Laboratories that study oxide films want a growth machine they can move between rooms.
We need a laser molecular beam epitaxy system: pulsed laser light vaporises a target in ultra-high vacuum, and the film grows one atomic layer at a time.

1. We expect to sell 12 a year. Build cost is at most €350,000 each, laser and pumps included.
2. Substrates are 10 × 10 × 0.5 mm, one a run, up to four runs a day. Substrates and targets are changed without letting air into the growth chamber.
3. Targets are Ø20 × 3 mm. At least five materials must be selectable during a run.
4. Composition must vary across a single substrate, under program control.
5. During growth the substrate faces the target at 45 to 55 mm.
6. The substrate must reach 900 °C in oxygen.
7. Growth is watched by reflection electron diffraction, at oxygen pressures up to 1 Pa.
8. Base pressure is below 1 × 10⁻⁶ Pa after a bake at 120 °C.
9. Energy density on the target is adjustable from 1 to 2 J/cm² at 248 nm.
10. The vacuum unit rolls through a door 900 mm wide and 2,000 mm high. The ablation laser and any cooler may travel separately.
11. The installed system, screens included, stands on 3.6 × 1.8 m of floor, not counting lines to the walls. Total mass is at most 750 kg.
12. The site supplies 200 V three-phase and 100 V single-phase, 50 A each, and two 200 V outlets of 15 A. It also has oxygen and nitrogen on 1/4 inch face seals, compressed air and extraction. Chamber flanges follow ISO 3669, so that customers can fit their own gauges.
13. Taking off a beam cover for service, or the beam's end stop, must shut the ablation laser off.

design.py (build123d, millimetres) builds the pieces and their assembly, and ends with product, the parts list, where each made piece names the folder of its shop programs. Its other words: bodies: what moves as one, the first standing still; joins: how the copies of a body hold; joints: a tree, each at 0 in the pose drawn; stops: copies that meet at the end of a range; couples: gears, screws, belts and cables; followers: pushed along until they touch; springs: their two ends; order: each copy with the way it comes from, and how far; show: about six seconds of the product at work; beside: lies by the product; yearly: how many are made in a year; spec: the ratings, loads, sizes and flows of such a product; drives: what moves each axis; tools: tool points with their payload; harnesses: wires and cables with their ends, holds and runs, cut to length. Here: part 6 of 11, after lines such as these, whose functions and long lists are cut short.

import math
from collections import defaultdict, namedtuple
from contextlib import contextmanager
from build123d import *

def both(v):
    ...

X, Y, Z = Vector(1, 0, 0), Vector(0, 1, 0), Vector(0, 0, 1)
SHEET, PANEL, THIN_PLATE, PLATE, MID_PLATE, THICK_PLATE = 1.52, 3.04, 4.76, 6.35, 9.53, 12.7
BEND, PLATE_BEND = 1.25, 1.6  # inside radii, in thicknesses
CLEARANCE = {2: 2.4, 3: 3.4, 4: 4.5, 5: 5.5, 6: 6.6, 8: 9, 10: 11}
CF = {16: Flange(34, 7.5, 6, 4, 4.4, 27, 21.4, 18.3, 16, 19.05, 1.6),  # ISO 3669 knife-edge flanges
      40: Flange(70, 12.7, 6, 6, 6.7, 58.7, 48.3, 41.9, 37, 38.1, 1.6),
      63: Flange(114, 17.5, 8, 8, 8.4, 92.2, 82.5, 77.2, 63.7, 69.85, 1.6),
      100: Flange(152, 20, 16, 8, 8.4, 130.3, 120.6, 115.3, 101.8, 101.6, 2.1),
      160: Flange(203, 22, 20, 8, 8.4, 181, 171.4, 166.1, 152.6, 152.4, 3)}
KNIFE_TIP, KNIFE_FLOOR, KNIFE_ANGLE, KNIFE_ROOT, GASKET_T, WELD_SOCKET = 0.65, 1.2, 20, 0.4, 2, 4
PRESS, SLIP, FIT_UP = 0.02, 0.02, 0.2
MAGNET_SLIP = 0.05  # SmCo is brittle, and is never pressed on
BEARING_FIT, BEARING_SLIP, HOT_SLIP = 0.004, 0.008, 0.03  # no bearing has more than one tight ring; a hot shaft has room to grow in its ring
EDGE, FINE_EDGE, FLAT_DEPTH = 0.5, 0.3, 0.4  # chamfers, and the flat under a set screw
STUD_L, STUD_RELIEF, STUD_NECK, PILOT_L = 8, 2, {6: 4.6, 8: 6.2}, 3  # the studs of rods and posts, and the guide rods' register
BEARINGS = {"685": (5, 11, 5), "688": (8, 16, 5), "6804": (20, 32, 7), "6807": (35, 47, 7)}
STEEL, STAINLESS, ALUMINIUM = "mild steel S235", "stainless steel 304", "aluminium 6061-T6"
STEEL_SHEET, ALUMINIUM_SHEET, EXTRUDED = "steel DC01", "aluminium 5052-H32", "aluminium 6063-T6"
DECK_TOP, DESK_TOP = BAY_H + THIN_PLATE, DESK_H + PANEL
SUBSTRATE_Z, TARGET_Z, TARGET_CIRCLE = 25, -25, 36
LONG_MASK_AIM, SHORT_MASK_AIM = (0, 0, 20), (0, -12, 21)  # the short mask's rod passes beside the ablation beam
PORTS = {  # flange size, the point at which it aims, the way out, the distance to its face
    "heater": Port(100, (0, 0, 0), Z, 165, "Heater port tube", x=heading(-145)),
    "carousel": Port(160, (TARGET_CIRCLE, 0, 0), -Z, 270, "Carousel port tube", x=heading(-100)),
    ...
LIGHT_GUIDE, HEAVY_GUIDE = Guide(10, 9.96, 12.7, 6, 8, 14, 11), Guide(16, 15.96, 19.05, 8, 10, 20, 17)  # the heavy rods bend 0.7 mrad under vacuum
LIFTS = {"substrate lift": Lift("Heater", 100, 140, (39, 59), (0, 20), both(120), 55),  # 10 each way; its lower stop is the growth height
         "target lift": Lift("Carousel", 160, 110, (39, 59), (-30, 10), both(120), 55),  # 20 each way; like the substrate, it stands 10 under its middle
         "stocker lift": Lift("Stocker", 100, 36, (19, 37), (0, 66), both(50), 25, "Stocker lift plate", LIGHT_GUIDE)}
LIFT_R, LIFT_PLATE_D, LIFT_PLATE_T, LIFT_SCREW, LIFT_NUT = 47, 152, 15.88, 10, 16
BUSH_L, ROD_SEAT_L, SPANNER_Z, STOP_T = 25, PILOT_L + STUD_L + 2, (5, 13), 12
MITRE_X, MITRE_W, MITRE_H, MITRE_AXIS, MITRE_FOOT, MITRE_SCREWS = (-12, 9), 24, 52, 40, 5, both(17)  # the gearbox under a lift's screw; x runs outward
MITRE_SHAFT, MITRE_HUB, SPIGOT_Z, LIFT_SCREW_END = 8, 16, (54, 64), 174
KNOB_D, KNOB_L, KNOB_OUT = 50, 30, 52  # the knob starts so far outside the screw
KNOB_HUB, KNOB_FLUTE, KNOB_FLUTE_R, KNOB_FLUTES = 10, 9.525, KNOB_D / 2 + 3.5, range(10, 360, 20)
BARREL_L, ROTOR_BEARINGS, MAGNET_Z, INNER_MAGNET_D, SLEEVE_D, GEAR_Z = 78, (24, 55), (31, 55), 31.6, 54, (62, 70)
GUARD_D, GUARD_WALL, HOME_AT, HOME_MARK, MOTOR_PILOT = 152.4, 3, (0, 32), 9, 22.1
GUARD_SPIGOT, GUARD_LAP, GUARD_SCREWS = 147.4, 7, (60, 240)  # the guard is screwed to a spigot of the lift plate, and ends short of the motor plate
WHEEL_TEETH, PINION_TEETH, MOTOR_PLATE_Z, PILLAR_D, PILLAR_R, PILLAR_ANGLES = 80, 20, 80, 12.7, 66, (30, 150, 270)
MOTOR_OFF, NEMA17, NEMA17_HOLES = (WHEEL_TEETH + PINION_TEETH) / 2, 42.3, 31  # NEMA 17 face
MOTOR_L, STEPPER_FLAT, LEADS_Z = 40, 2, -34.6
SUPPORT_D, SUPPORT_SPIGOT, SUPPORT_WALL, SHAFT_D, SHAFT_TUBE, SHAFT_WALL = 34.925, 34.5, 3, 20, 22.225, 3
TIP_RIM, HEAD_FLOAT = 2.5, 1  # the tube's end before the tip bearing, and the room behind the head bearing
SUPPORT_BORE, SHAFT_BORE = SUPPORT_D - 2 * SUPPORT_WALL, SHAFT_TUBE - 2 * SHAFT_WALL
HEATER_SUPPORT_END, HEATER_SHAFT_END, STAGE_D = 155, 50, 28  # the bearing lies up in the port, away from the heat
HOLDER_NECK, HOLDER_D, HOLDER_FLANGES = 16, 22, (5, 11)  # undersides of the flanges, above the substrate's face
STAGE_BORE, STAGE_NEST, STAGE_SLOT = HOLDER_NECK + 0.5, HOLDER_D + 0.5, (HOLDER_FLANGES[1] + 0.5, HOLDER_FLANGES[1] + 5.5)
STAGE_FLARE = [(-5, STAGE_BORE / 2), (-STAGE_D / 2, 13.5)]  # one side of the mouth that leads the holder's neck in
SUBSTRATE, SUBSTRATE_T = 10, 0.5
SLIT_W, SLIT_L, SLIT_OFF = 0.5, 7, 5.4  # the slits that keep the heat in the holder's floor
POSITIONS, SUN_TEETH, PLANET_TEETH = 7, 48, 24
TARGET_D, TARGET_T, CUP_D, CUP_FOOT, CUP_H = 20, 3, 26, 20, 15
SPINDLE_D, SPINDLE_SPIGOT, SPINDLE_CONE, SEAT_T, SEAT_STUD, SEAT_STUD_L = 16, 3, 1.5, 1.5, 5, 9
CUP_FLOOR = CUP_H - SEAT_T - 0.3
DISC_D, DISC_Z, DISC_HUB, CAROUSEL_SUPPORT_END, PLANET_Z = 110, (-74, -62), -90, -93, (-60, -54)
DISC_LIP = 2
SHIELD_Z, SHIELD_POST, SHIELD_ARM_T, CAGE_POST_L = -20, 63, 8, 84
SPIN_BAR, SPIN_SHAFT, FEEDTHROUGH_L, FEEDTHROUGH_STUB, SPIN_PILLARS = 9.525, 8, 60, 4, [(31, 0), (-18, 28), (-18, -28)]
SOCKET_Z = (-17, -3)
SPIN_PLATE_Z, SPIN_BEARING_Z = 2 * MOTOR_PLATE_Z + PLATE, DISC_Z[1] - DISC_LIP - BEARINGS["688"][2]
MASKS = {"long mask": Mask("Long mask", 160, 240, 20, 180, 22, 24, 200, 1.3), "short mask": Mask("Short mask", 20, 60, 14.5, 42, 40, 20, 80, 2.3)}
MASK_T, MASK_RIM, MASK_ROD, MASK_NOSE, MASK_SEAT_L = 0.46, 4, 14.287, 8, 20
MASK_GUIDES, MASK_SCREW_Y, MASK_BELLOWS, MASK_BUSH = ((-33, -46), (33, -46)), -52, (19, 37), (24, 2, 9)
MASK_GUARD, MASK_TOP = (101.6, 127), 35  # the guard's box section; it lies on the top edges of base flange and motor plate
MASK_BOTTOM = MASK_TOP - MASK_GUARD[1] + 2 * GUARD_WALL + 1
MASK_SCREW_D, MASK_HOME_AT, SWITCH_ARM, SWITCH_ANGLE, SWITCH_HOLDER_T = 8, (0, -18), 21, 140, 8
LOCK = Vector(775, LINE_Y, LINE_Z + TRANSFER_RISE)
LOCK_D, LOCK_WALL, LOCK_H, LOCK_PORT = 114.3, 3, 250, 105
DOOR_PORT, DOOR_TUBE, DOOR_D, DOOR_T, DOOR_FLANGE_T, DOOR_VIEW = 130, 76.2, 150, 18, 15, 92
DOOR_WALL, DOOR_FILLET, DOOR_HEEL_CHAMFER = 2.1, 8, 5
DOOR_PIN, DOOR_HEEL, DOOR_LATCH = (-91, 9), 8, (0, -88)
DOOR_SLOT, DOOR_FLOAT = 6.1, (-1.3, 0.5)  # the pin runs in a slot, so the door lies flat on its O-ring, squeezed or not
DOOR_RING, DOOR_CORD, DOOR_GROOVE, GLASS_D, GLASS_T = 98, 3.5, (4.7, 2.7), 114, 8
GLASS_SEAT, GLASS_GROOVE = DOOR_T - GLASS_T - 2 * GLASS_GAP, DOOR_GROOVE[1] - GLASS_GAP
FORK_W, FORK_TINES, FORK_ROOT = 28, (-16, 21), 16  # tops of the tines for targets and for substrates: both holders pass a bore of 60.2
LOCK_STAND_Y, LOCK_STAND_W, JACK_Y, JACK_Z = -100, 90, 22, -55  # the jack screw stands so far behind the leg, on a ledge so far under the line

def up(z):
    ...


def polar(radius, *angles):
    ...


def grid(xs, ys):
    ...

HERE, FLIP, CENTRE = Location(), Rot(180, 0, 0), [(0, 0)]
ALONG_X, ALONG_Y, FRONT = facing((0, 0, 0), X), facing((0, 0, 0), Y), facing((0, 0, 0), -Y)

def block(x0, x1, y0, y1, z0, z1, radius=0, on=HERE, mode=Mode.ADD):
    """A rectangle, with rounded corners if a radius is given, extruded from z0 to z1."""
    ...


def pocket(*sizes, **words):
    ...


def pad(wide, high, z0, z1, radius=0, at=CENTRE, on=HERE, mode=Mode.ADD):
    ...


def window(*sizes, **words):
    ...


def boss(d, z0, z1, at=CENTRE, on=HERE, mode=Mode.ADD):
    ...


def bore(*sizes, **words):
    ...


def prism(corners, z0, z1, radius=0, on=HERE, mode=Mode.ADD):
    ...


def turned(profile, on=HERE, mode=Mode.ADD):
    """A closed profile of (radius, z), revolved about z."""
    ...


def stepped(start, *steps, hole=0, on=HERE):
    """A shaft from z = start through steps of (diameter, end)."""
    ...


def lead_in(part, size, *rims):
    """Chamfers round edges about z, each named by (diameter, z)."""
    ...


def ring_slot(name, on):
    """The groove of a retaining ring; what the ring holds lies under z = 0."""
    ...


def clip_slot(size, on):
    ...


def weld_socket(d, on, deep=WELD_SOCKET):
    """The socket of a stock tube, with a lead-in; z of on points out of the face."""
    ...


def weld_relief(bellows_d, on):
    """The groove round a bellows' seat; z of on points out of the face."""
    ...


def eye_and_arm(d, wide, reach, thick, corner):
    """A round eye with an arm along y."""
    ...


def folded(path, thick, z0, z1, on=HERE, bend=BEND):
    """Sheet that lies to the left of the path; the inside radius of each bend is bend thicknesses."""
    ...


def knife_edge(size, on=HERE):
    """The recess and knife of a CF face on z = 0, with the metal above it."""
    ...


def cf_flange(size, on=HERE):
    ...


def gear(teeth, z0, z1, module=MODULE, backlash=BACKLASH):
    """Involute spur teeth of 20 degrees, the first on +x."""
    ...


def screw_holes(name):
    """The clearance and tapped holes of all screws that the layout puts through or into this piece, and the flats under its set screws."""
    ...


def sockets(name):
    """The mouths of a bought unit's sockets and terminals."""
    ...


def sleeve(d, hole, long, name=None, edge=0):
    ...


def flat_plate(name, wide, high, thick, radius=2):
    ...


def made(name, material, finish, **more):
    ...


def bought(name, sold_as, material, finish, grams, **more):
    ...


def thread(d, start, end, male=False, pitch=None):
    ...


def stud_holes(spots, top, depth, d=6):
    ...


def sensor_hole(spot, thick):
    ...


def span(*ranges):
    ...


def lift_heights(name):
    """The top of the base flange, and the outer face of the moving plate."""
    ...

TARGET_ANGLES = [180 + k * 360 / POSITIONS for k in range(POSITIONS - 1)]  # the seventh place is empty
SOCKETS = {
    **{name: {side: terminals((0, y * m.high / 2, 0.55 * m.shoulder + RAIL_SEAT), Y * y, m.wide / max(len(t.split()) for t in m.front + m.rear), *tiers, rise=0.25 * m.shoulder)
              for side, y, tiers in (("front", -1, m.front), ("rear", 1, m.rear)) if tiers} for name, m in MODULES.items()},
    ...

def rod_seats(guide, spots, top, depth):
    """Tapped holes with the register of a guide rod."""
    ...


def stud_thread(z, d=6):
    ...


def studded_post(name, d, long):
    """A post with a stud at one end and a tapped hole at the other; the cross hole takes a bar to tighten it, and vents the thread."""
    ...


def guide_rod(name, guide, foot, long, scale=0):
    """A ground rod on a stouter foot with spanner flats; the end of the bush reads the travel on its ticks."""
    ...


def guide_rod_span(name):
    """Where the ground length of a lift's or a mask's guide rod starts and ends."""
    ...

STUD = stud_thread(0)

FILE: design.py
MITRE_BOX = "mitre gearbox 1:1 for a hand screw, shafts 8, 2 N m, thrust 1 kN"


@bought("Mitre gearbox", MITRE_BOX, "aluminium", "aluminium", 75)
def make_mitre_gearbox():
    with BuildPart() as part:
        block(*MITRE_X, *both(MITRE_SCREWS[1] + 5), 0, MITRE_FOOT, 4)
        block(*MITRE_X, *both(MITRE_W / 2), MITRE_FOOT, MITRE_H, 2)
        boss(11, 0, 30, [(0, MITRE_AXIS)], ALONG_X)
        bore(MITRE_SHAFT + 0.04, 0, 30, [(0, MITRE_AXIS)], ALONG_X)
        bore(LIFT_SCREW + 0.04, 8, MITRE_H)
        screw_holes("Mitre gearbox")
    return part.part


@bought("Mitre output", MITRE_BOX, STAINLESS, "stainless", 42)
def make_mitre_output():
    with BuildPart() as part:
        stepped(8.05, (LIFT_SCREW, MITRE_H + 0.05), (MITRE_HUB, SPIGOT_Z[1]))
        bore(MITRE_SHAFT, *SPIGOT_Z)
        screw_holes("Mitre output")
    return part.part


@bought("Mitre input", MITRE_BOX, STAINLESS, "stainless", 30)
def make_mitre_input():
    with BuildPart() as part:
        boss(MITRE_SHAFT, LIFT_SCREW / 2 + 0.5, KNOB_OUT + KNOB_L - 1, [(0, MITRE_AXIS)], ALONG_X)
        screw_holes("Mitre input")
    return part.part


@made("Lift knob", ALUMINIUM, "aluminium")
def make_lift_knob():
    with BuildPart() as part:
        stepped(0, (20, KNOB_HUB), (KNOB_D, KNOB_L), hole=MITRE_SHAFT + 0.03)
        lead_in(part, EDGE, (20, 0), (KNOB_D, KNOB_HUB), (KNOB_D, KNOB_L), *grid([MITRE_SHAFT + 0.03], (0, KNOB_L)))
        bore(KNOB_FLUTE, KNOB_HUB, KNOB_L, polar(KNOB_FLUTE_R, *KNOB_FLUTES))
        screw_holes("Lift knob")
    return part.part


@made("Lift nut", "bronze CuSn12", "bronze", threads=[thread(LIFT_SCREW, -3, LIFT_PLATE_T - 1)])
def make_lift_nut():
    with BuildPart() as part:
        stepped(-3, (LIFT_NUT + 4, 0), (LIFT_NUT + 2 * PRESS, LIFT_PLATE_T - 1), hole=LIFT_SCREW)
        lead_in(part, EDGE, (LIFT_NUT + 4, -3), (LIFT_NUT + 2 * PRESS, LIFT_PLATE_T - 1))
    return part.part


@bought("Guide bush", "sintered bronze bush 10 x 14 x 25", "sintered bronze", "bronze", 13)
def make_guide_bush():
    return sleeve(LIGHT_GUIDE.bush + 2 * PRESS, LIGHT_GUIDE.d + SLIP, BUSH_L, edge=FINE_EDGE)  # s7 outside


@made("Long guide bush", "bronze CuSn12", "bronze")
def make_long_guide_bush():
    return sleeve(HEAVY_GUIDE.bush + 2 * PRESS, HEAVY_GUIDE.d + SLIP, LIFTS["target lift"].bush, edge=FINE_EDGE)


@made("Stop washer", STAINLESS, "stainless")
def make_stop_washer():
    return sleeve(HEAVY_GUIDE.bush, CLEARANCE[5], STOP_T, edge=FINE_EDGE)


# ---- Magnetic rotary drives
@made("Drive barrel", "stainless steel 316L", "stainless")
def make_drive_barrel():
    outside, inside = BEARINGS["6807"][0] - BEARING_SLIP, BEARINGS["6804"][1] + BEARING_SLIP
    floor = GEAR_Z[0] + HEAD_FLOAT
    with BuildPart() as part:
        cf_flange(40)
        stepped(CF[40].thick, (38, ROTOR_BEARINGS[0]), (outside, GEAR_Z[0] + 4), (CF[16].d, BARREL_L))
        knife_edge(16, up(BARREL_L) * FLIP)
        turned([(0, 0), (16.3, 0), (16.3, ROTOR_BEARINGS[0] - 5), (inside / 2, ROTOR_BEARINGS[0] - 4), (inside / 2, floor), (0, floor)], mode=Mode.SUBTRACT)
        bore(29, 0, GEAR_Z[0] + 3)
        bore(15.5, 0, BARREL_L)
        lead_in(part, 0.2, (outside, GEAR_Z[0] + 4), (CF[16].d, BARREL_L))
        ring_slot("Shaft ring 35", up(GEAR_Z[0]))
        screw_holes("Drive barrel")
    return part.part


@bought("Inner magnet ring", "SmCo ring magnet, 8 poles, canned on a tapped stainless hub, 31.6 x 20 x 24", "magnet", "stainless", 85)
def make_inner_magnet_ring():
    long, = span(MAGNET_Z)
    with BuildPart() as part:
        stepped(0, (23, 1), (INNER_MAGNET_D, long - 1), (23, long), hole=SHAFT_D + MAGNET_SLIP)
        screw_holes("Inner magnet ring")
    return part.part


@bought("Outer magnet ring", "SmCo ring magnet, 8 poles, in a steel spacing sleeve, 46.9 x 35.4 x 24", "magnet", "steel", 135)
def make_outer_magnet_ring():
    long, = span(MAGNET_Z)
    with BuildPart() as part:
        stepped(0, (46.9, long), hole=35.4)
        for z in (0, long - 1):
            bore(44, z, z + 1)
    return part.part


@made("Drive wheel", "steel C45", "blackened steel")
def make_drive_wheel():
    foot, seat_d = ROTOR_BEARINGS[0] - 3, BEARINGS["6807"][1] - BEARING_FIT
    with BuildPart() as part:
        gear(WHEEL_TEETH, *GEAR_Z)
        boss(SLEEVE_D, foot, GEAR_Z[0])
        bore(seat_d, 0, GEAR_Z[0])
        bore(44, 0, GEAR_Z[1])
        lead_in(part, EDGE, (SLEEVE_D, foot), (seat_d, foot), (44, GEAR_Z[1]))
        ring_slot("Bore ring 47", up(ROTOR_BEARINGS[0]) * FLIP)
        bore(HOME_MARK, *GEAR_Z, [HOME_AT])  # the home mark clears the sensor's whole face
    return part.part


@made("Drive pinion", "brass C360", "brass")
def make_drive_pinion():
    with BuildPart() as part:
        gear(PINION_TEETH, 0, 8)
        boss(15, 8, 16)
        bore(5, 0, 16)
        lead_in(part, FINE_EDGE, (15, 16), (5, 16), (5, 0))
        screw_holes("Drive pinion")
    return part.part


@made("Motor pillar", ALUMINIUM, "black anodised", threads=STUD)
def make_motor_pillar():
    return studded_post("Motor pillar", PILLAR_D, MOTOR_PLATE_Z)


@made("Drive guard", ALUMINIUM, "black anodised")
def make_drive_guard():
    with BuildPart() as part:
        stepped(-GUARD_LAP, (GUARD_D, MOTOR_PLATE_Z - 1), hole=GUARD_D - 2 * GUARD_WALL)
        bore(GUARD_SPIGOT, -GUARD_LAP, 1)
        screw_holes("Drive guard")
    return part.part


@made("Motor plate", ALUMINIUM, "black anodised", threads=stud_holes(SPIN_PILLARS, PLATE, PLATE) + sensor_hole(HOME_AT, PLATE))
def make_motor_plate():
    with BuildPart() as part:
        stepped(0, (LIFT_PLATE_D, PLATE), hole=40)
        bore(MOTOR_PILOT, 0, PLATE, [(-MOTOR_OFF, 0)])
        bore(8, 0, PLATE, [HOME_AT])  # M8 x 1, home sensor
        bore(6, 0, PLATE, SPIN_PILLARS)  # M6, for the spin motor's pillars or the focusing head
        screw_holes("Motor plate")
    return part.part


STEPPER = "hybrid stepper motor with NEMA 17 face, 40 long, D shaft 5, 0.42 N m"


def motor_body(z0, z1):
    with BuildSketch(Plane.XY.offset(z0)) as outline:
        Rectangle(NEMA17, NEMA17)
        chamfer(outline.vertices(), 4.5)
    extrude(outline.sketch, z1 - z0)


def motor_nose(name, shaft):
    boss(22, 0, 2)
    bore(shaft + 0.2, -7, 2)
    screw_holes(name)


def stepper(name, shaft, socket):
    with BuildPart() as part:
        motor_body(-MOTOR_L, 0)
        motor_nose(name, shaft)
        bore(5.65, -MOTOR_L, 1.2 - MOTOR_L, grid(both(NEMA17_HOLES / 2), both(NEMA17_HOLES / 2)))
        with Locations((0, -NEMA17 / 2, LEADS_Z)):
            Box(*socket, mode=Mode.SUBTRACT)
    return part.part


def make_motor_shaft(d, long, flat=0):
    with BuildPart() as part:
        boss(d, -6.8, long)
        chamfer(part.edges().group_by(Axis.Z)[-1], 0.3 if flat else 0.1 * d)
        if flat:
            pocket(-d, d, STEPPER_FLAT, d, long - flat, long)
    return part.part


@bought("Stepper motor", STEPPER, "laminated steel", "black paint", 275.8)
def make_stepper_motor():
    return stepper("Stepper motor", 5, (6.3, 4, 2.7))


@bought("Stepper shaft", STEPPER, "stainless steel 303", "steel", 4.1)
def make_stepper_shaft():
    return make_motor_shaft(5, 24, 15)


@bought("Home sensor", "inductive home sensor M8, flush, 2 mm, PNP 24 V", STAINLESS, "stainless", 15, threads=[thread(8, 0, 35, True, 1)])
def make_home_sensor():
    with BuildPart() as part:
        stepped(0, (8, 35), (7, 45))
    return part.part


def plate_reach(name, port, z):
    """From a lift plate's outer face to a height in the chamber."""
    return lift_heights(name)[1] + PORTS[port].long - abs(z)


def support_tube(reach):
    long, seat_d = reach - LIFT_PLATE_T + WELD_SOCKET, BEARINGS["6804"][1] + BEARING_SLIP
    with BuildPart() as part:
        stepped(-long, (SUPPORT_D, -WELD_SOCKET - 1), (SUPPORT_SPIGOT - 0.05, 0), hole=SUPPORT_BORE)
        bore(seat_d, -long, TIP_RIM + BEARINGS["6804"][2] - long)
        lead_in(part, FINE_EDGE, (seat_d, -long), (SUPPORT_D, -long), (SUPPORT_SPIGOT - 0.05, 0))
        ring_slot("Bore ring 32", up(TIP_RIM - long) * FLIP)
        bore(8, -SUPPORT_D, SUPPORT_D, [(0, 40 - long)], FRONT)  # pumping holes
    return part.part


def hollow_shaft(name, reach, tube_reach):
    """Its tip takes the locating bearing and a hub; its head carries the magnet ring and the floating bearing between a shoulder and a ring."""
    end, seat = GEAR_Z[0] + 2, TIP_RIM - tube_reach
    with BuildPart() as part:
        stepped(-reach, (SHAFT_D - HOT_SLIP, seat + BEARINGS["6804"][2]), (SHAFT_TUBE, MAGNET_Z[0]), (SHAFT_D + BEARING_FIT, end), hole=SHAFT_BORE)
        lead_in(part, FINE_EDGE, (SHAFT_D - HOT_SLIP, -reach), (SHAFT_D + BEARING_FIT, end))
        for face in (up(GEAR_Z[0]), up(seat) * FLIP):
            ring_slot("Shaft ring 20", face)
        screw_holes(name)
    return part.part


# ---- Substrate heater
@made("Heater support tube", STAINLESS, "stainless")
def make_heater_support_tube():
    return support_tube(plate_reach("substrate lift", "heater", HEATER_SUPPORT_END))


@made("Heater shaft", STAINLESS, "stainless")
def make_heater_shaft():
    return hollow_shaft("Heater shaft", *[plate_reach("substrate lift", "heater", z) for z in (HEATER_SHAFT_END, HEATER_SUPPORT_END)])


@made("Substrate stage", "nickel alloy 625", "stainless")
def make_substrate_stage():
    shelf, socket = HOLDER_FLANGES[1], HEATER_SHAFT_END - SUBSTRATE_Z
    with BuildPart() as part:
        stepped(shelf - 1.5, (STAGE_D, socket + 14), hole=STAGE_BORE)
        bore(SHAFT_D, socket, socket + 14)
        lead_in(part, EDGE, (SHAFT_D, socket + 14), (STAGE_D, socket + 14))
        bore(STAGE_NEST, shelf, STAGE_SLOT[1])
        pocket(-STAGE_D, 0, *both(STAGE_D), *STAGE_SLOT)  # the holder comes in from the lock's side, and drops into its nest
        pocket(-STAGE_D, 0, *both(STAGE_BORE / 2), 0, shelf + 1)
        prism(STAGE_FLARE + [(x, -y) for x, y in reversed(STAGE_FLARE)], 0, shelf + 1, mode=Mode.SUBTRACT)
        screw_holes("Substrate stage")
    return part.part


def substrate_holder(*slits):
    """A nickel cup, which its first firing in oxygen turns black; the laser heats its floor, under which the substrate is pasted."""
    low, high = HOLDER_FLANGES
    with BuildPart() as part:
        stepped(SUBSTRATE_T, (HOLDER_NECK, low), (HOLDER_D, low + 1), (HOLDER_NECK, high), (HOLDER_D, high + 1))
        lead_in(part, FINE_EDGE, (HOLDER_NECK, SUBSTRATE_T))
        bore(14, SUBSTRATE_T + 1, high + 1)
        for angle in slits:
            window(SLIT_W, SLIT_L, 0, 2, 0.2, [(SLIT_OFF, 0)], Rot(0, 0, angle))
    return part.part


@made("Substrate holder", "nickel alloy 200", "stainless")
def make_substrate_holder():
    return substrate_holder(0, 90, 180, 270)


@made("Gradient holder", "nickel alloy 200", "stainless")
def make_gradient_holder():  # the side without a slit draws heat off one edge of the substrate
    return substrate_holder(90, 180, 270)


@bought("Substrate", "single crystal substrate 10 x 10 x 0.5", "ceramic", "white ceramic", 0.26)
def make_substrate():
    return flat_plate("Substrate", SUBSTRATE, SUBSTRATE, SUBSTRATE_T, 0)


HEATER_WINDOW = "vacuum viewport CF16, view 12, coated for 808 nm"


@bought("Heater window flange", HEATER_WINDOW, STAINLESS, "stainless", 40)
def make_heater_window_flange():
    with BuildPart() as part:
        cf_flange(16)
        bore(12, 0, CF[16].thick)
        bore(15, 4.5, 6.5)
        screw_holes("Heater window flange")
    return part.part


@bought("Heater window glass", HEATER_WINDOW, "quartz glass", "clear", 1)
def make_heater_window_glass():
    with BuildPart() as part:
        boss(15, 4.5, 6.5)
    return part.part


@bought("Focusing head", "right-angle fibre focusing head 808 nm 140 W with focus screw and pyrometer splitter", "aluminium", "black anodised", 420)
def make_focusing_head():
    with BuildPart() as part:
        pad(50, 72, 0, 5, 4)
        bore(14, 0, 5, [HOME_AT])
        pad(46, 44, 5, 80, 4)
        stepped(80, (14, 90), (8, 128))  # focus screw
        boss(10, -25, 0, on=SOCKETS["Focusing head"]["fibre"].mouth)  # fibre connector
        bore(38, 0, 12)
        screw_holes("Focusing head")
    return part.part


@made("Pyrometer arm", ALUMINIUM, "aluminium")
def make_pyrometer_arm():
    with BuildPart() as part:
        block(-55, 80, -21, 21, 0, THIN_PLATE, 3)
        bore(16, 0, THIN_PLATE)
        screw_holes("Pyrometer arm")
    return part.part


@bought("Pyrometer", "pyrometer 180 to 1400 C, 24 V 3 W", "aluminium", "#a8987f paint", 280)
def make_pyrometer():
    with BuildPart() as part:
        pad(38, 36, -78, 0, 2)
        boss(22, -36.5, 0, [(0, -45)], ALONG_X)
        sockets("Pyrometer")
        screw_holes("Pyrometer")
    return part.part


# ---- Target carousel
@made("Carousel support tube", STAINLESS, "stainless")
def make_carousel_support_tube():
    return support_tube(plate_reach("target lift", "carousel", CAROUSEL_SUPPORT_END))


@made("Index shaft", STAINLESS, "stainless")
def make_index_shaft():
    return hollow_shaft("Index shaft", *[plate_reach("target lift", "carousel", z) for z in (DISC_Z[0], CAROUSEL_SUPPORT_END)])


@made("Spin shaft", STAINLESS, "stainless")
def make_spin_shaft():
    tip, shoulder = (-BARREL_L - plate_reach("target lift", "carousel", z) for z in (PLANET_Z[1] + 8, SPIN_BEARING_Z))
    return socket_shaft("Spin shaft", SPIN_BAR, tip, (SPIN_SHAFT - SLIP, shoulder - BEARINGS["688"][2]), (SPIN_SHAFT - BEARING_SLIP, shoulder))


def socket_shaft(name, bar, tip, *seats):
    """A shaft whose socket takes the stub of a rotary feedthrough."""
    with BuildPart() as part:
        stepped(tip, *seats, (bar, SOCKET_Z[1]))
        bore(FEEDTHROUGH_STUB, *SOCKET_Z)
        lead_in(part, FINE_EDGE, (seats[0][0], tip), (FEEDTHROUGH_STUB, SOCKET_Z[1]))
        bore(1.5, 0, bar, [(0, SOCKET_Z[0] + 1.5)], FRONT)  # vent
        screw_holes(name)
    return part.part


FEEDTHROUGH = "magnetically coupled rotary feedthrough CF16, 0.45 N m, with friction brake"


@bought("Rotary feedthrough", FEEDTHROUGH, STAINLESS, "stainless", 170)
def make_rotary_feedthrough():
    with BuildPart() as part:
        cf_flange(16)
        boss(19.5, CF[16].thick, FEEDTHROUGH_L)
        bore(4.06, 0, 10)
        bore(6.06, 10, FEEDTHROUGH_L)
        screw_holes("Rotary feedthrough")
    return part.part


@bought("Feedthrough shaft", FEEDTHROUGH, STAINLESS, "stainless", 17)
def make_feedthrough_shaft():
    with BuildPart() as part:
        stepped(-14, (FEEDTHROUGH_STUB, 10.1), (6, FEEDTHROUGH_L + 14))
        screw_holes("Feedthrough shaft")
    return part.part

@made("Carousel disc", STAINLESS, "stainless")
def make_carousel_disc():
    low, high = DISC_Z
    spindles = polar(TARGET_CIRCLE, *TARGET_ANGLES)
    with BuildPart() as part:
        stepped(DISC_HUB, (30, low), (DISC_D, high), hole=14)
        bore(SHAFT_D, DISC_HUB, low)
        bore(BEARINGS["688"][1] - BEARING_FIT, low, high - DISC_LIP)
        lead_in(part, EDGE, (30, DISC_HUB), (SHAFT_D, DISC_HUB), (BEARINGS["688"][1] - BEARING_FIT, low), (DISC_D, low), (DISC_D, high))
        bore(CLEARANCE[5], low, high, spindles)
        bore(9.5, low + DISC_LIP - EDGE, high, spindles)
        bore(BEARINGS["685"][1] + BEARING_SLIP, low + DISC_LIP, high, spindles)
        screw_holes("Carousel disc")
    return part.part


@made("Sun gear", "bronze CuAl10", "bronze")
def make_sun_gear():
    wide, = span(PLANET_Z)
    with BuildPart() as part:
        gear(SUN_TEETH, 0, wide)
        boss(18, wide, wide + 8)
        bore(SPIN_SHAFT, 0, wide + 8)
        lead_in(part, FINE_EDGE, (18, wide + 8), (SPIN_SHAFT, wide + 8), (SPIN_SHAFT, 0))
        screw_holes("Sun gear")
    return part.part


@made("Target spindle", STAINLESS, "stainless")
def make_target_spindle():
    top, journal = TARGET_Z - TARGET_T - CUP_H + SPINDLE_SPIGOT - PLANET_Z[0], BEARINGS["685"][0] + BEARING_FIT
    under, shoulder = (z - PLANET_Z[0] for z in DISC_Z)
    foot = under - 2.5
    with BuildPart() as part:
        gear(PLANET_TEETH, 0, *span(PLANET_Z))
        stepped(foot, (journal, shoulder), (6.5, shoulder + EDGE), (SPINDLE_D, top))  # its hub keeps the plume out of the bearings
        lead_in(part, FINE_EDGE, (journal, foot))
        lead_in(part, SPINDLE_CONE, (SPINDLE_D, top))  # the holder drops on at any angle; nothing brakes it, so its weight carries it round
        clip_slot(3.2, up(under - FIT_UP) * FLIP)
    return part.part


@made("Target holder", STAINLESS, "stainless", threads=[thread(SEAT_STUD, CUP_FLOOR, SPINDLE_SPIGOT)])
def make_target_holder():
    with BuildPart() as part:
        stepped(0, (CUP_FOOT, 7), (HOLDER_NECK, 12), (CUP_D, CUP_H + 2), hole=SEAT_STUD)
        bore(TARGET_D + 0.2, CUP_FLOOR, CUP_H + 2)
        bore(SPINDLE_D + 0.2, 0, SPINDLE_SPIGOT)
        lead_in(part, FINE_EDGE, (CUP_FOOT, 0), (SPINDLE_D + 0.2, 0), (CUP_D, CUP_H + 2), (TARGET_D + 0.2, CUP_H + 2))
        screw_holes("Target holder")
    return part.part


@made("Target seat", "bronze CuAl10", "bronze", threads=[thread(SEAT_STUD, -SEAT_T - 1.6, -SEAT_T - SEAT_STUD_L, True)])
def make_target_seat():
    with BuildPart() as part:
        stepped(-SEAT_T - SEAT_STUD_L, (SEAT_STUD, -SEAT_T - 1.6), (3.9, -SEAT_T), (TARGET_D - 0.2, 0))
        lead_in(part, EDGE, (SEAT_STUD, -SEAT_T - SEAT_STUD_L))
        bore(2, -SEAT_T, 0, grid(both(6.5), [0]))  # for a pin spanner; they also vent the cup
    return part.part


@bought("Target", "sintered oxide target 20 x 3", "ceramic", "dark grey ceramic", 5, prop=True)
def make_target():
    return sleeve(TARGET_D, 0, TARGET_T)


@made("Shield arm", STAINLESS, "stainless", threads=stud_holes([(0, SHIELD_POST)], SHIELD_ARM_T, SHIELD_ARM_T))
def make_shield_arm():
    with BuildPart() as part:
        eye_and_arm(47, 14, SHIELD_POST + 7, SHIELD_ARM_T, 5)
        bore(SUPPORT_D + 0.05, 0, SHIELD_ARM_T)
        bore(6, 0, SHIELD_ARM_T, [(0, SHIELD_POST)])  # M6
        screw_holes("Shield arm")
    return part.part


@made("Target shield", STAINLESS, "stainless")
def make_target_shield():
    with BuildPart() as part:
        boss(DISC_D, 0, 0.91)
        block(-8, 8, 0, SHIELD_POST + 7, 0, 0.91, 5)
        pocket(-DISC_D, 17 - TARGET_CIRCLE, *both(FORK_W / 2 + 1), 0, 1, 5)  # open over the working target; it rises past the fork's tines
        screw_holes("Target shield")
    return part.part


@made("Spin coupling", "stainless steel 303", "stainless")
def make_spin_coupling():
    return sleeve(15.875, 6, 24, "Spin coupling", FINE_EDGE)


@made("Spin motor plate", ALUMINIUM, "black anodised")
def make_spin_motor_plate():
    return sleeve(86, MOTOR_PILOT, PLATE, "Spin motor plate")


SPIN_MOTOR = "AC synchronous gear motor 42 x 42, 100 V 3 W, 15 rpm, 0.4 N m"


@bought("Spin motor", SPIN_MOTOR, "aluminium", "grey paint", 330)
def make_spin_motor():
    with BuildPart() as part:
        motor_body(-MOTOR_L, 0)
        motor_nose("Spin motor", 6)
    return part.part


@bought("Spin motor shaft", SPIN_MOTOR, "steel", "steel", 7)
def make_spin_motor_shaft():
    with BuildPart() as part:
        add(make_motor_shaft(6, 20))
        screw_holes("Spin motor shaft")
    return part.part


# ---- Mask drives
@made("Mask base flange", "stainless steel 304L", "stainless", threads=stud_holes(MASK_GUIDES, CF[40].thick - PILOT_L, CF[40].thick - PILOT_L))
def make_mask_base_flange():
    with BuildPart() as part:
        block(-42, 42, MASK_BOTTOM, MASK_TOP, 0, CF[40].thick, 9)
        bore(14, 0, CF[40].thick, [(0, SWITCH_ARM)], Pos(*MASK_GUIDES[1]) * Rot(0, 0, SWITCH_ANGLE))  # for the end sensor's lead
        knife_edge(40)
        bore(MASK_BELLOWS[0], 0, CF[40].thick)
        bore(MASK_BUSH[0], 0, MASK_BUSH[2])
        bore(MASK_BUSH[0] - 2, 0, MASK_BUSH[2] + 1)  # opens the bush's vents to the bellows
        weld_relief(MASK_BELLOWS[1], up(CF[40].thick))
        rod_seats(LIGHT_GUIDE, MASK_GUIDES, CF[40].thick, CF[40].thick)
        screw_holes("Mask base flange")
    return part.part


@made("Mask rod bush", "bronze CuAl10", "bronze")
def make_mask_rod_bush():  # it grows as its flange does, and stays tight through a bake
    return vented_bush(MASK_BUSH[0] + 2 * PRESS, 14.4, *span(MASK_BUSH[1:]))


@made("Mask carriage", STAINLESS, "stainless")
def make_mask_carriage():
    with BuildPart() as part:
        prism([(-45, -68), (45, -68), (45, -36), (18, 25), (-18, 25), (-45, -36)], 0, LIFT_PLATE_T, 8)
        bore(MASK_ROD + SLIP, 0, LIFT_PLATE_T)
        weld_relief(MASK_BELLOWS[1], FLIP)
        bore(LIGHT_GUIDE.bush, 0, LIFT_PLATE_T, MASK_GUIDES)
        bore(10.4, 0, LIFT_PLATE_T, [(0, MASK_SCREW_Y)])
        screw_holes("Mask carriage")
    return part.part


@made("Switch holder", ALUMINIUM, "black anodised", threads=sensor_hole((0, SWITCH_ARM), SWITCH_HOLDER_T))
def make_switch_holder():
    with BuildPart() as part:
        eye_and_arm(22, 15, SWITCH_ARM + 7.5, SWITCH_HOLDER_T, 5)
        bore(LIGHT_GUIDE.foot + SLIP, 0, SWITCH_HOLDER_T)
        bore(8, 0, SWITCH_HOLDER_T, [(0, SWITCH_ARM)])  # M8 x 1, the sensor at the stroke's inner end
        screw_holes("Switch holder")
    return part.part


@made("Mask motor plate", ALUMINIUM, "black anodised", threads=sensor_hole(MASK_HOME_AT, PLATE))
def make_mask_motor_plate():
    with BuildPart() as part:
        block(*both(MASK_GUARD[0] / 2 - GUARD_WALL - 0.8), MASK_BOTTOM, MASK_TOP, 0, PLATE, 6)
        bore(MOTOR_PILOT, 0, PLATE, [(0, MASK_SCREW_Y)])
        bore(8, 0, PLATE, [MASK_HOME_AT])  # M8 x 1, home sensor
        screw_holes("Mask motor plate")
    return part.part


@made("Mask guard", EXTRUDED, "black anodised")
def make_mask_guard():
    (wide, high), long = MASK_GUARD, CF[40].thick + guide_rod_span("long mask")[1] + PLATE
    with BuildPart() as part:
        pad(wide, high, 0, long)
        window(wide - 2 * GUARD_WALL, high - 2 * GUARD_WALL, 0, long)
        screw_holes("Mask guard")
    return part.part


def make_mask_bellows(name):  # the envelope of its edge-welded diaphragms
    return sleeve(*MASK_BELLOWS[::-1], MASKS[name].bellows)


def make_mask_guide_rod(name):
    return guide_rod(f"{MASKS[name].label} guide rod", LIGHT_GUIDE, *guide_rod_span(name))


def make_mask_rod(name):
    """It nearly fills the bellows, which it keeps from squirming."""
    mask = MASKS[name]
    end = mask.rod_end - PORTS[name].long - CF[40].thick - mask.bellows
    with BuildPart() as part:
        stepped(end, (MASK_NOSE, end + mask.nose), (MASK_ROD, LIFT_PLATE_T))
        lead_in(part, EDGE, (MASK_NOSE, end), (MASK_ROD, end + mask.nose))
        pocket(-5, 5, mask.seat, 5, end, end + MASK_SEAT_L)
        screw_holes(f"{mask.label} rod")
    return part.part


def make_mask(name):
    mask = MASKS[name]
    tip, half = mask.tip - mask.rod_end, mask.wide / 2
    with BuildPart() as part:
        if name == "long mask":  # a square, a triangle and two slits; the rims keep it from drooping
            folded([(half, MASK_T - MASK_RIM), (half, MASK_T), (-half, MASK_T), (-half, MASK_T - MASK_RIM)], MASK_T, tip, 19, ALONG_X)
            window(12, 12, 0, MASK_T, at=[(tip + 25, 0)])
            prism([(tip + 50, -7), (tip + 64, -7), (tip + 57, 7)], 0, MASK_T, mode=Mode.SUBTRACT)
            window(2, 12, 0, MASK_T, at=[(tip + 90, 0)])
            window(12, 2, 0, MASK_T, at=[(tip + 120, 0)])
        else:  # a blade beside its arm: the ablation beam comes down behind it
            side = -SHORT_MASK_AIM[1]
            prism([(tip, side - half), (-12, side - half), (-12, -4), (19, -4), (19, 4), (-4, 4), (-4, side + half), (tip, side + half)], 0, MASK_T, 1)
        screw_holes(mask.label)
    return part.part


MASK_DRIVE = "lead screw stepper motor 17 x 40, Tr8 x 2, 80 or 200 long"


@bought("Mask motor", MASK_DRIVE, "laminated steel", "black paint", 274)
def make_mask_motor():
    return stepper("Mask motor", MASK_SCREW_D, (16, 4, 5))


def make_mask_screw(name):
    return make_motor_shaft(MASK_SCREW_D, MASKS[name].screw)


@bought("Mask nut", MASK_DRIVE, "brass", "brass", 14)
def make_mask_nut():
    with BuildPart() as part:
        stepped(-10, (10.2, 0), (22, 3.5), (10.2, 5), hole=8.1)
        screw_holes("Mask nut")
    return part.part


for mask in MASKS.values():
    made(f"{mask.label} bellows", "stainless steel 316L", "stainless")
    made(f"{mask.label} guide rod", STAINLESS, "stainless", threads=stud_thread(-PILOT_L))
    made(f"{mask.label} rod", STAINLESS, "stainless")
    made(mask.label, STAINLESS, "stainless")
    bought(f"{mask.label} screw", MASK_DRIVE, STAINLESS, "stainless", round(0.335 * mask.screw))


# ---- Load lock
@made("Lock body", STAINLESS, "polished stainless")
def make_lock_body():
    half = LOCK_H / 2 - CF[100].thick + WELD_SOCKET
    with BuildPart() as part:
        stepped(-half, (LOCK_D, half), hole=LOCK_D - 2 * LOCK_WALL, on=Rot(0, 0, 55))
        bore(CF[63].tube + FIT_UP, -LOCK_D, LOCK_D, on=ALONG_X)
        bore(CF[40].tube + FIT_UP, 0, LOCK_D, on=ALONG_Y)
        bore(DOOR_TUBE + FIT_UP, 0, LOCK_D, on=FRONT)
    return part.part


def saddle_tube(d, wall, far, body_d, body_axis):
    """A branch that ends on a cylinder whose axis lies far behind its outer end."""
    with BuildPart() as part:
        stepped(8 - far, (d, 0), hole=d - 2 * wall)
        bore(body_d, -d, d, on=up(-far) * body_axis)
    return part.part


@made("Lock port tube", STAINLESS, "polished stainless")
def make_lock_port_tube():
    return saddle_tube(CF[63].tube, CF[63].wall, LOCK_PORT - CF[63].thick + WELD_SOCKET, LOCK_D - 2 * LOCK_WALL, FRONT)


@made("Lock gauge tube", STAINLESS, "polished stainless")
def make_lock_gauge_tube():
    return saddle_tube(CF[40].tube, CF[40].wall, LOCK_PORT - CF[40].thick + WELD_SOCKET, LOCK_D - 2 * LOCK_WALL, FRONT)


@made("Door tube", STAINLESS, "polished stainless")
def make_door_tube():
    return saddle_tube(DOOR_TUBE, DOOR_WALL, DOOR_PORT - DOOR_FLANGE_T + WELD_SOCKET, LOCK_D - 2 * LOCK_WALL, FRONT)


@made("Lock flange", "stainless steel 304L", "stainless")
def make_lock_flange():
    with BuildPart() as part:
        cf_flange(100)
        bore(100, 0, CF[100].thick)
        weld_socket(LOCK_D, up(CF[100].thick))
        screw_holes("Lock flange")
    return part.part


@made("Lock stand", STAINLESS, "stainless")
def make_lock_stand():
    ledge = LOCK.Z + JACK_Z - PLATE - DECK_TOP
    with BuildPart() as part:
        folded([(-60, 0), (0, 0), (0, ledge), (JACK_Y + 14, ledge)], PLATE, *both(LOCK_STAND_W / 2), ALONG_X, PLATE_BEND)
        screw_holes("Lock stand")
    return part.part


def ring_groove(deep, on=HERE):
    wide = DOOR_GROOVE[0]
    r = DOOR_RING / 2 + 0.25  # the ring is stretched onto the wall on the vacuum's side
    turned([(r, 0), (r + wide, 0), (r + wide, -deep), (r, -deep)], on, Mode.SUBTRACT)


def door_plate(z0, z1, hinge_end, hinge_w):
    """A disc with the latch's ear below and the hinge's at the left."""
    with BuildSketch(Plane.XY.offset(z0)) as outline:
        Polygon((-48, -50), (0, DOOR_LATCH[1] - 18), (48, -50), (0, 0), align=None)
        fillet(outline.vertices().sort_by(Axis.Y)[0], 11)
        Circle(DOOR_D / 2)
        Rectangle(-hinge_end, hinge_w, align=(Align.MAX, Align.CENTER))
        fillet([v for v in outline.vertices() if abs(math.hypot(v.X, v.Y) - DOOR_D / 2) < 0.01 and abs(v.Y) > 1], DOOR_FILLET)
    extrude(outline.sketch, z1 - z0, dir=Z)


@made("Door flange", "stainless steel 304L", "stainless", threads=stud_holes([DOOR_LATCH], 0, DOOR_FLANGE_T))
def make_door_flange():
    x, z = DOOR_PIN
    with BuildPart() as part:
        door_plate(-DOOR_FLANGE_T, 0, x - 12, 50)
        pad(16, 12, 0, z + 8, 1, grid([x], both(19)))
        bore(6 - PRESS, -25, 25, [DOOR_PIN], FRONT)
        bore(DOOR_TUBE - 2 * DOOR_WALL, -DOOR_FLANGE_T, 0)
        weld_socket(DOOR_TUBE, up(-DOOR_FLANGE_T) * FLIP)
        bore(6, -DOOR_FLANGE_T, 0, [DOOR_LATCH])  # M6
        ring_groove(DOOR_GROOVE[1])
    return part.part


@made("Lock door", ALUMINIUM, "aluminium")
def make_lock_door():
    x, z = DOOR_PIN
    with BuildPart() as part:
        door_plate(0, DOOR_T, x - DOOR_HEEL, 25.8)
        for low, high in ((0, z - DOOR_HEEL), (z + DOOR_HEEL, DOOR_T)):  # the knuckle is square about its pin
            pocket(x - DOOR_HEEL, x + DOOR_HEEL, -20, 20, low, high)
        chamfer(part.edges().filter_by(Axis.Y).group_by(Axis.X)[0].sort_by(Axis.Z)[0], DOOR_HEEL_CHAMFER)
        window(DOOR_SLOT, DOOR_SLOT + DOOR_FLOAT[1] - DOOR_FLOAT[0], -13, 13, 3, [(x, z + sum(DOOR_FLOAT) / 2)], FRONT)
        bore(DOOR_VIEW, 0, DOOR_T)
        bore(GLASS_D + 0.6, GLASS_SEAT, DOOR_T)
        ring_groove(GLASS_GROOVE, up(GLASS_SEAT))
        bore(7, 0, DOOR_T, [DOOR_LATCH])
        screw_holes("Lock door")
    return part.part


@bought("Door O-ring", "O-ring 98 x 3.5, FKM", "rubber FKM", "black rubber", 6)
def make_door_o_ring():
    with BuildPart() as part:
        Torus((DOOR_RING + DOOR_CORD) / 2, DOOR_CORD / 2)
    return part.part


@bought("Door glass", "borosilicate sight glass 114 x 8", "borosilicate glass 3.3", "clear", 182)
def make_door_glass():
    return sleeve(GLASS_D, 0, GLASS_T)


@made("Door bezel", STAINLESS, "stainless")
def make_door_bezel():
    with BuildPart() as part:
        stepped(0, (DOOR_D - 8, THIN_PLATE), hole=DOOR_VIEW)
        ring_groove(GLASS_GROOVE, FLIP)
        screw_holes("Door bezel")
    return part.part
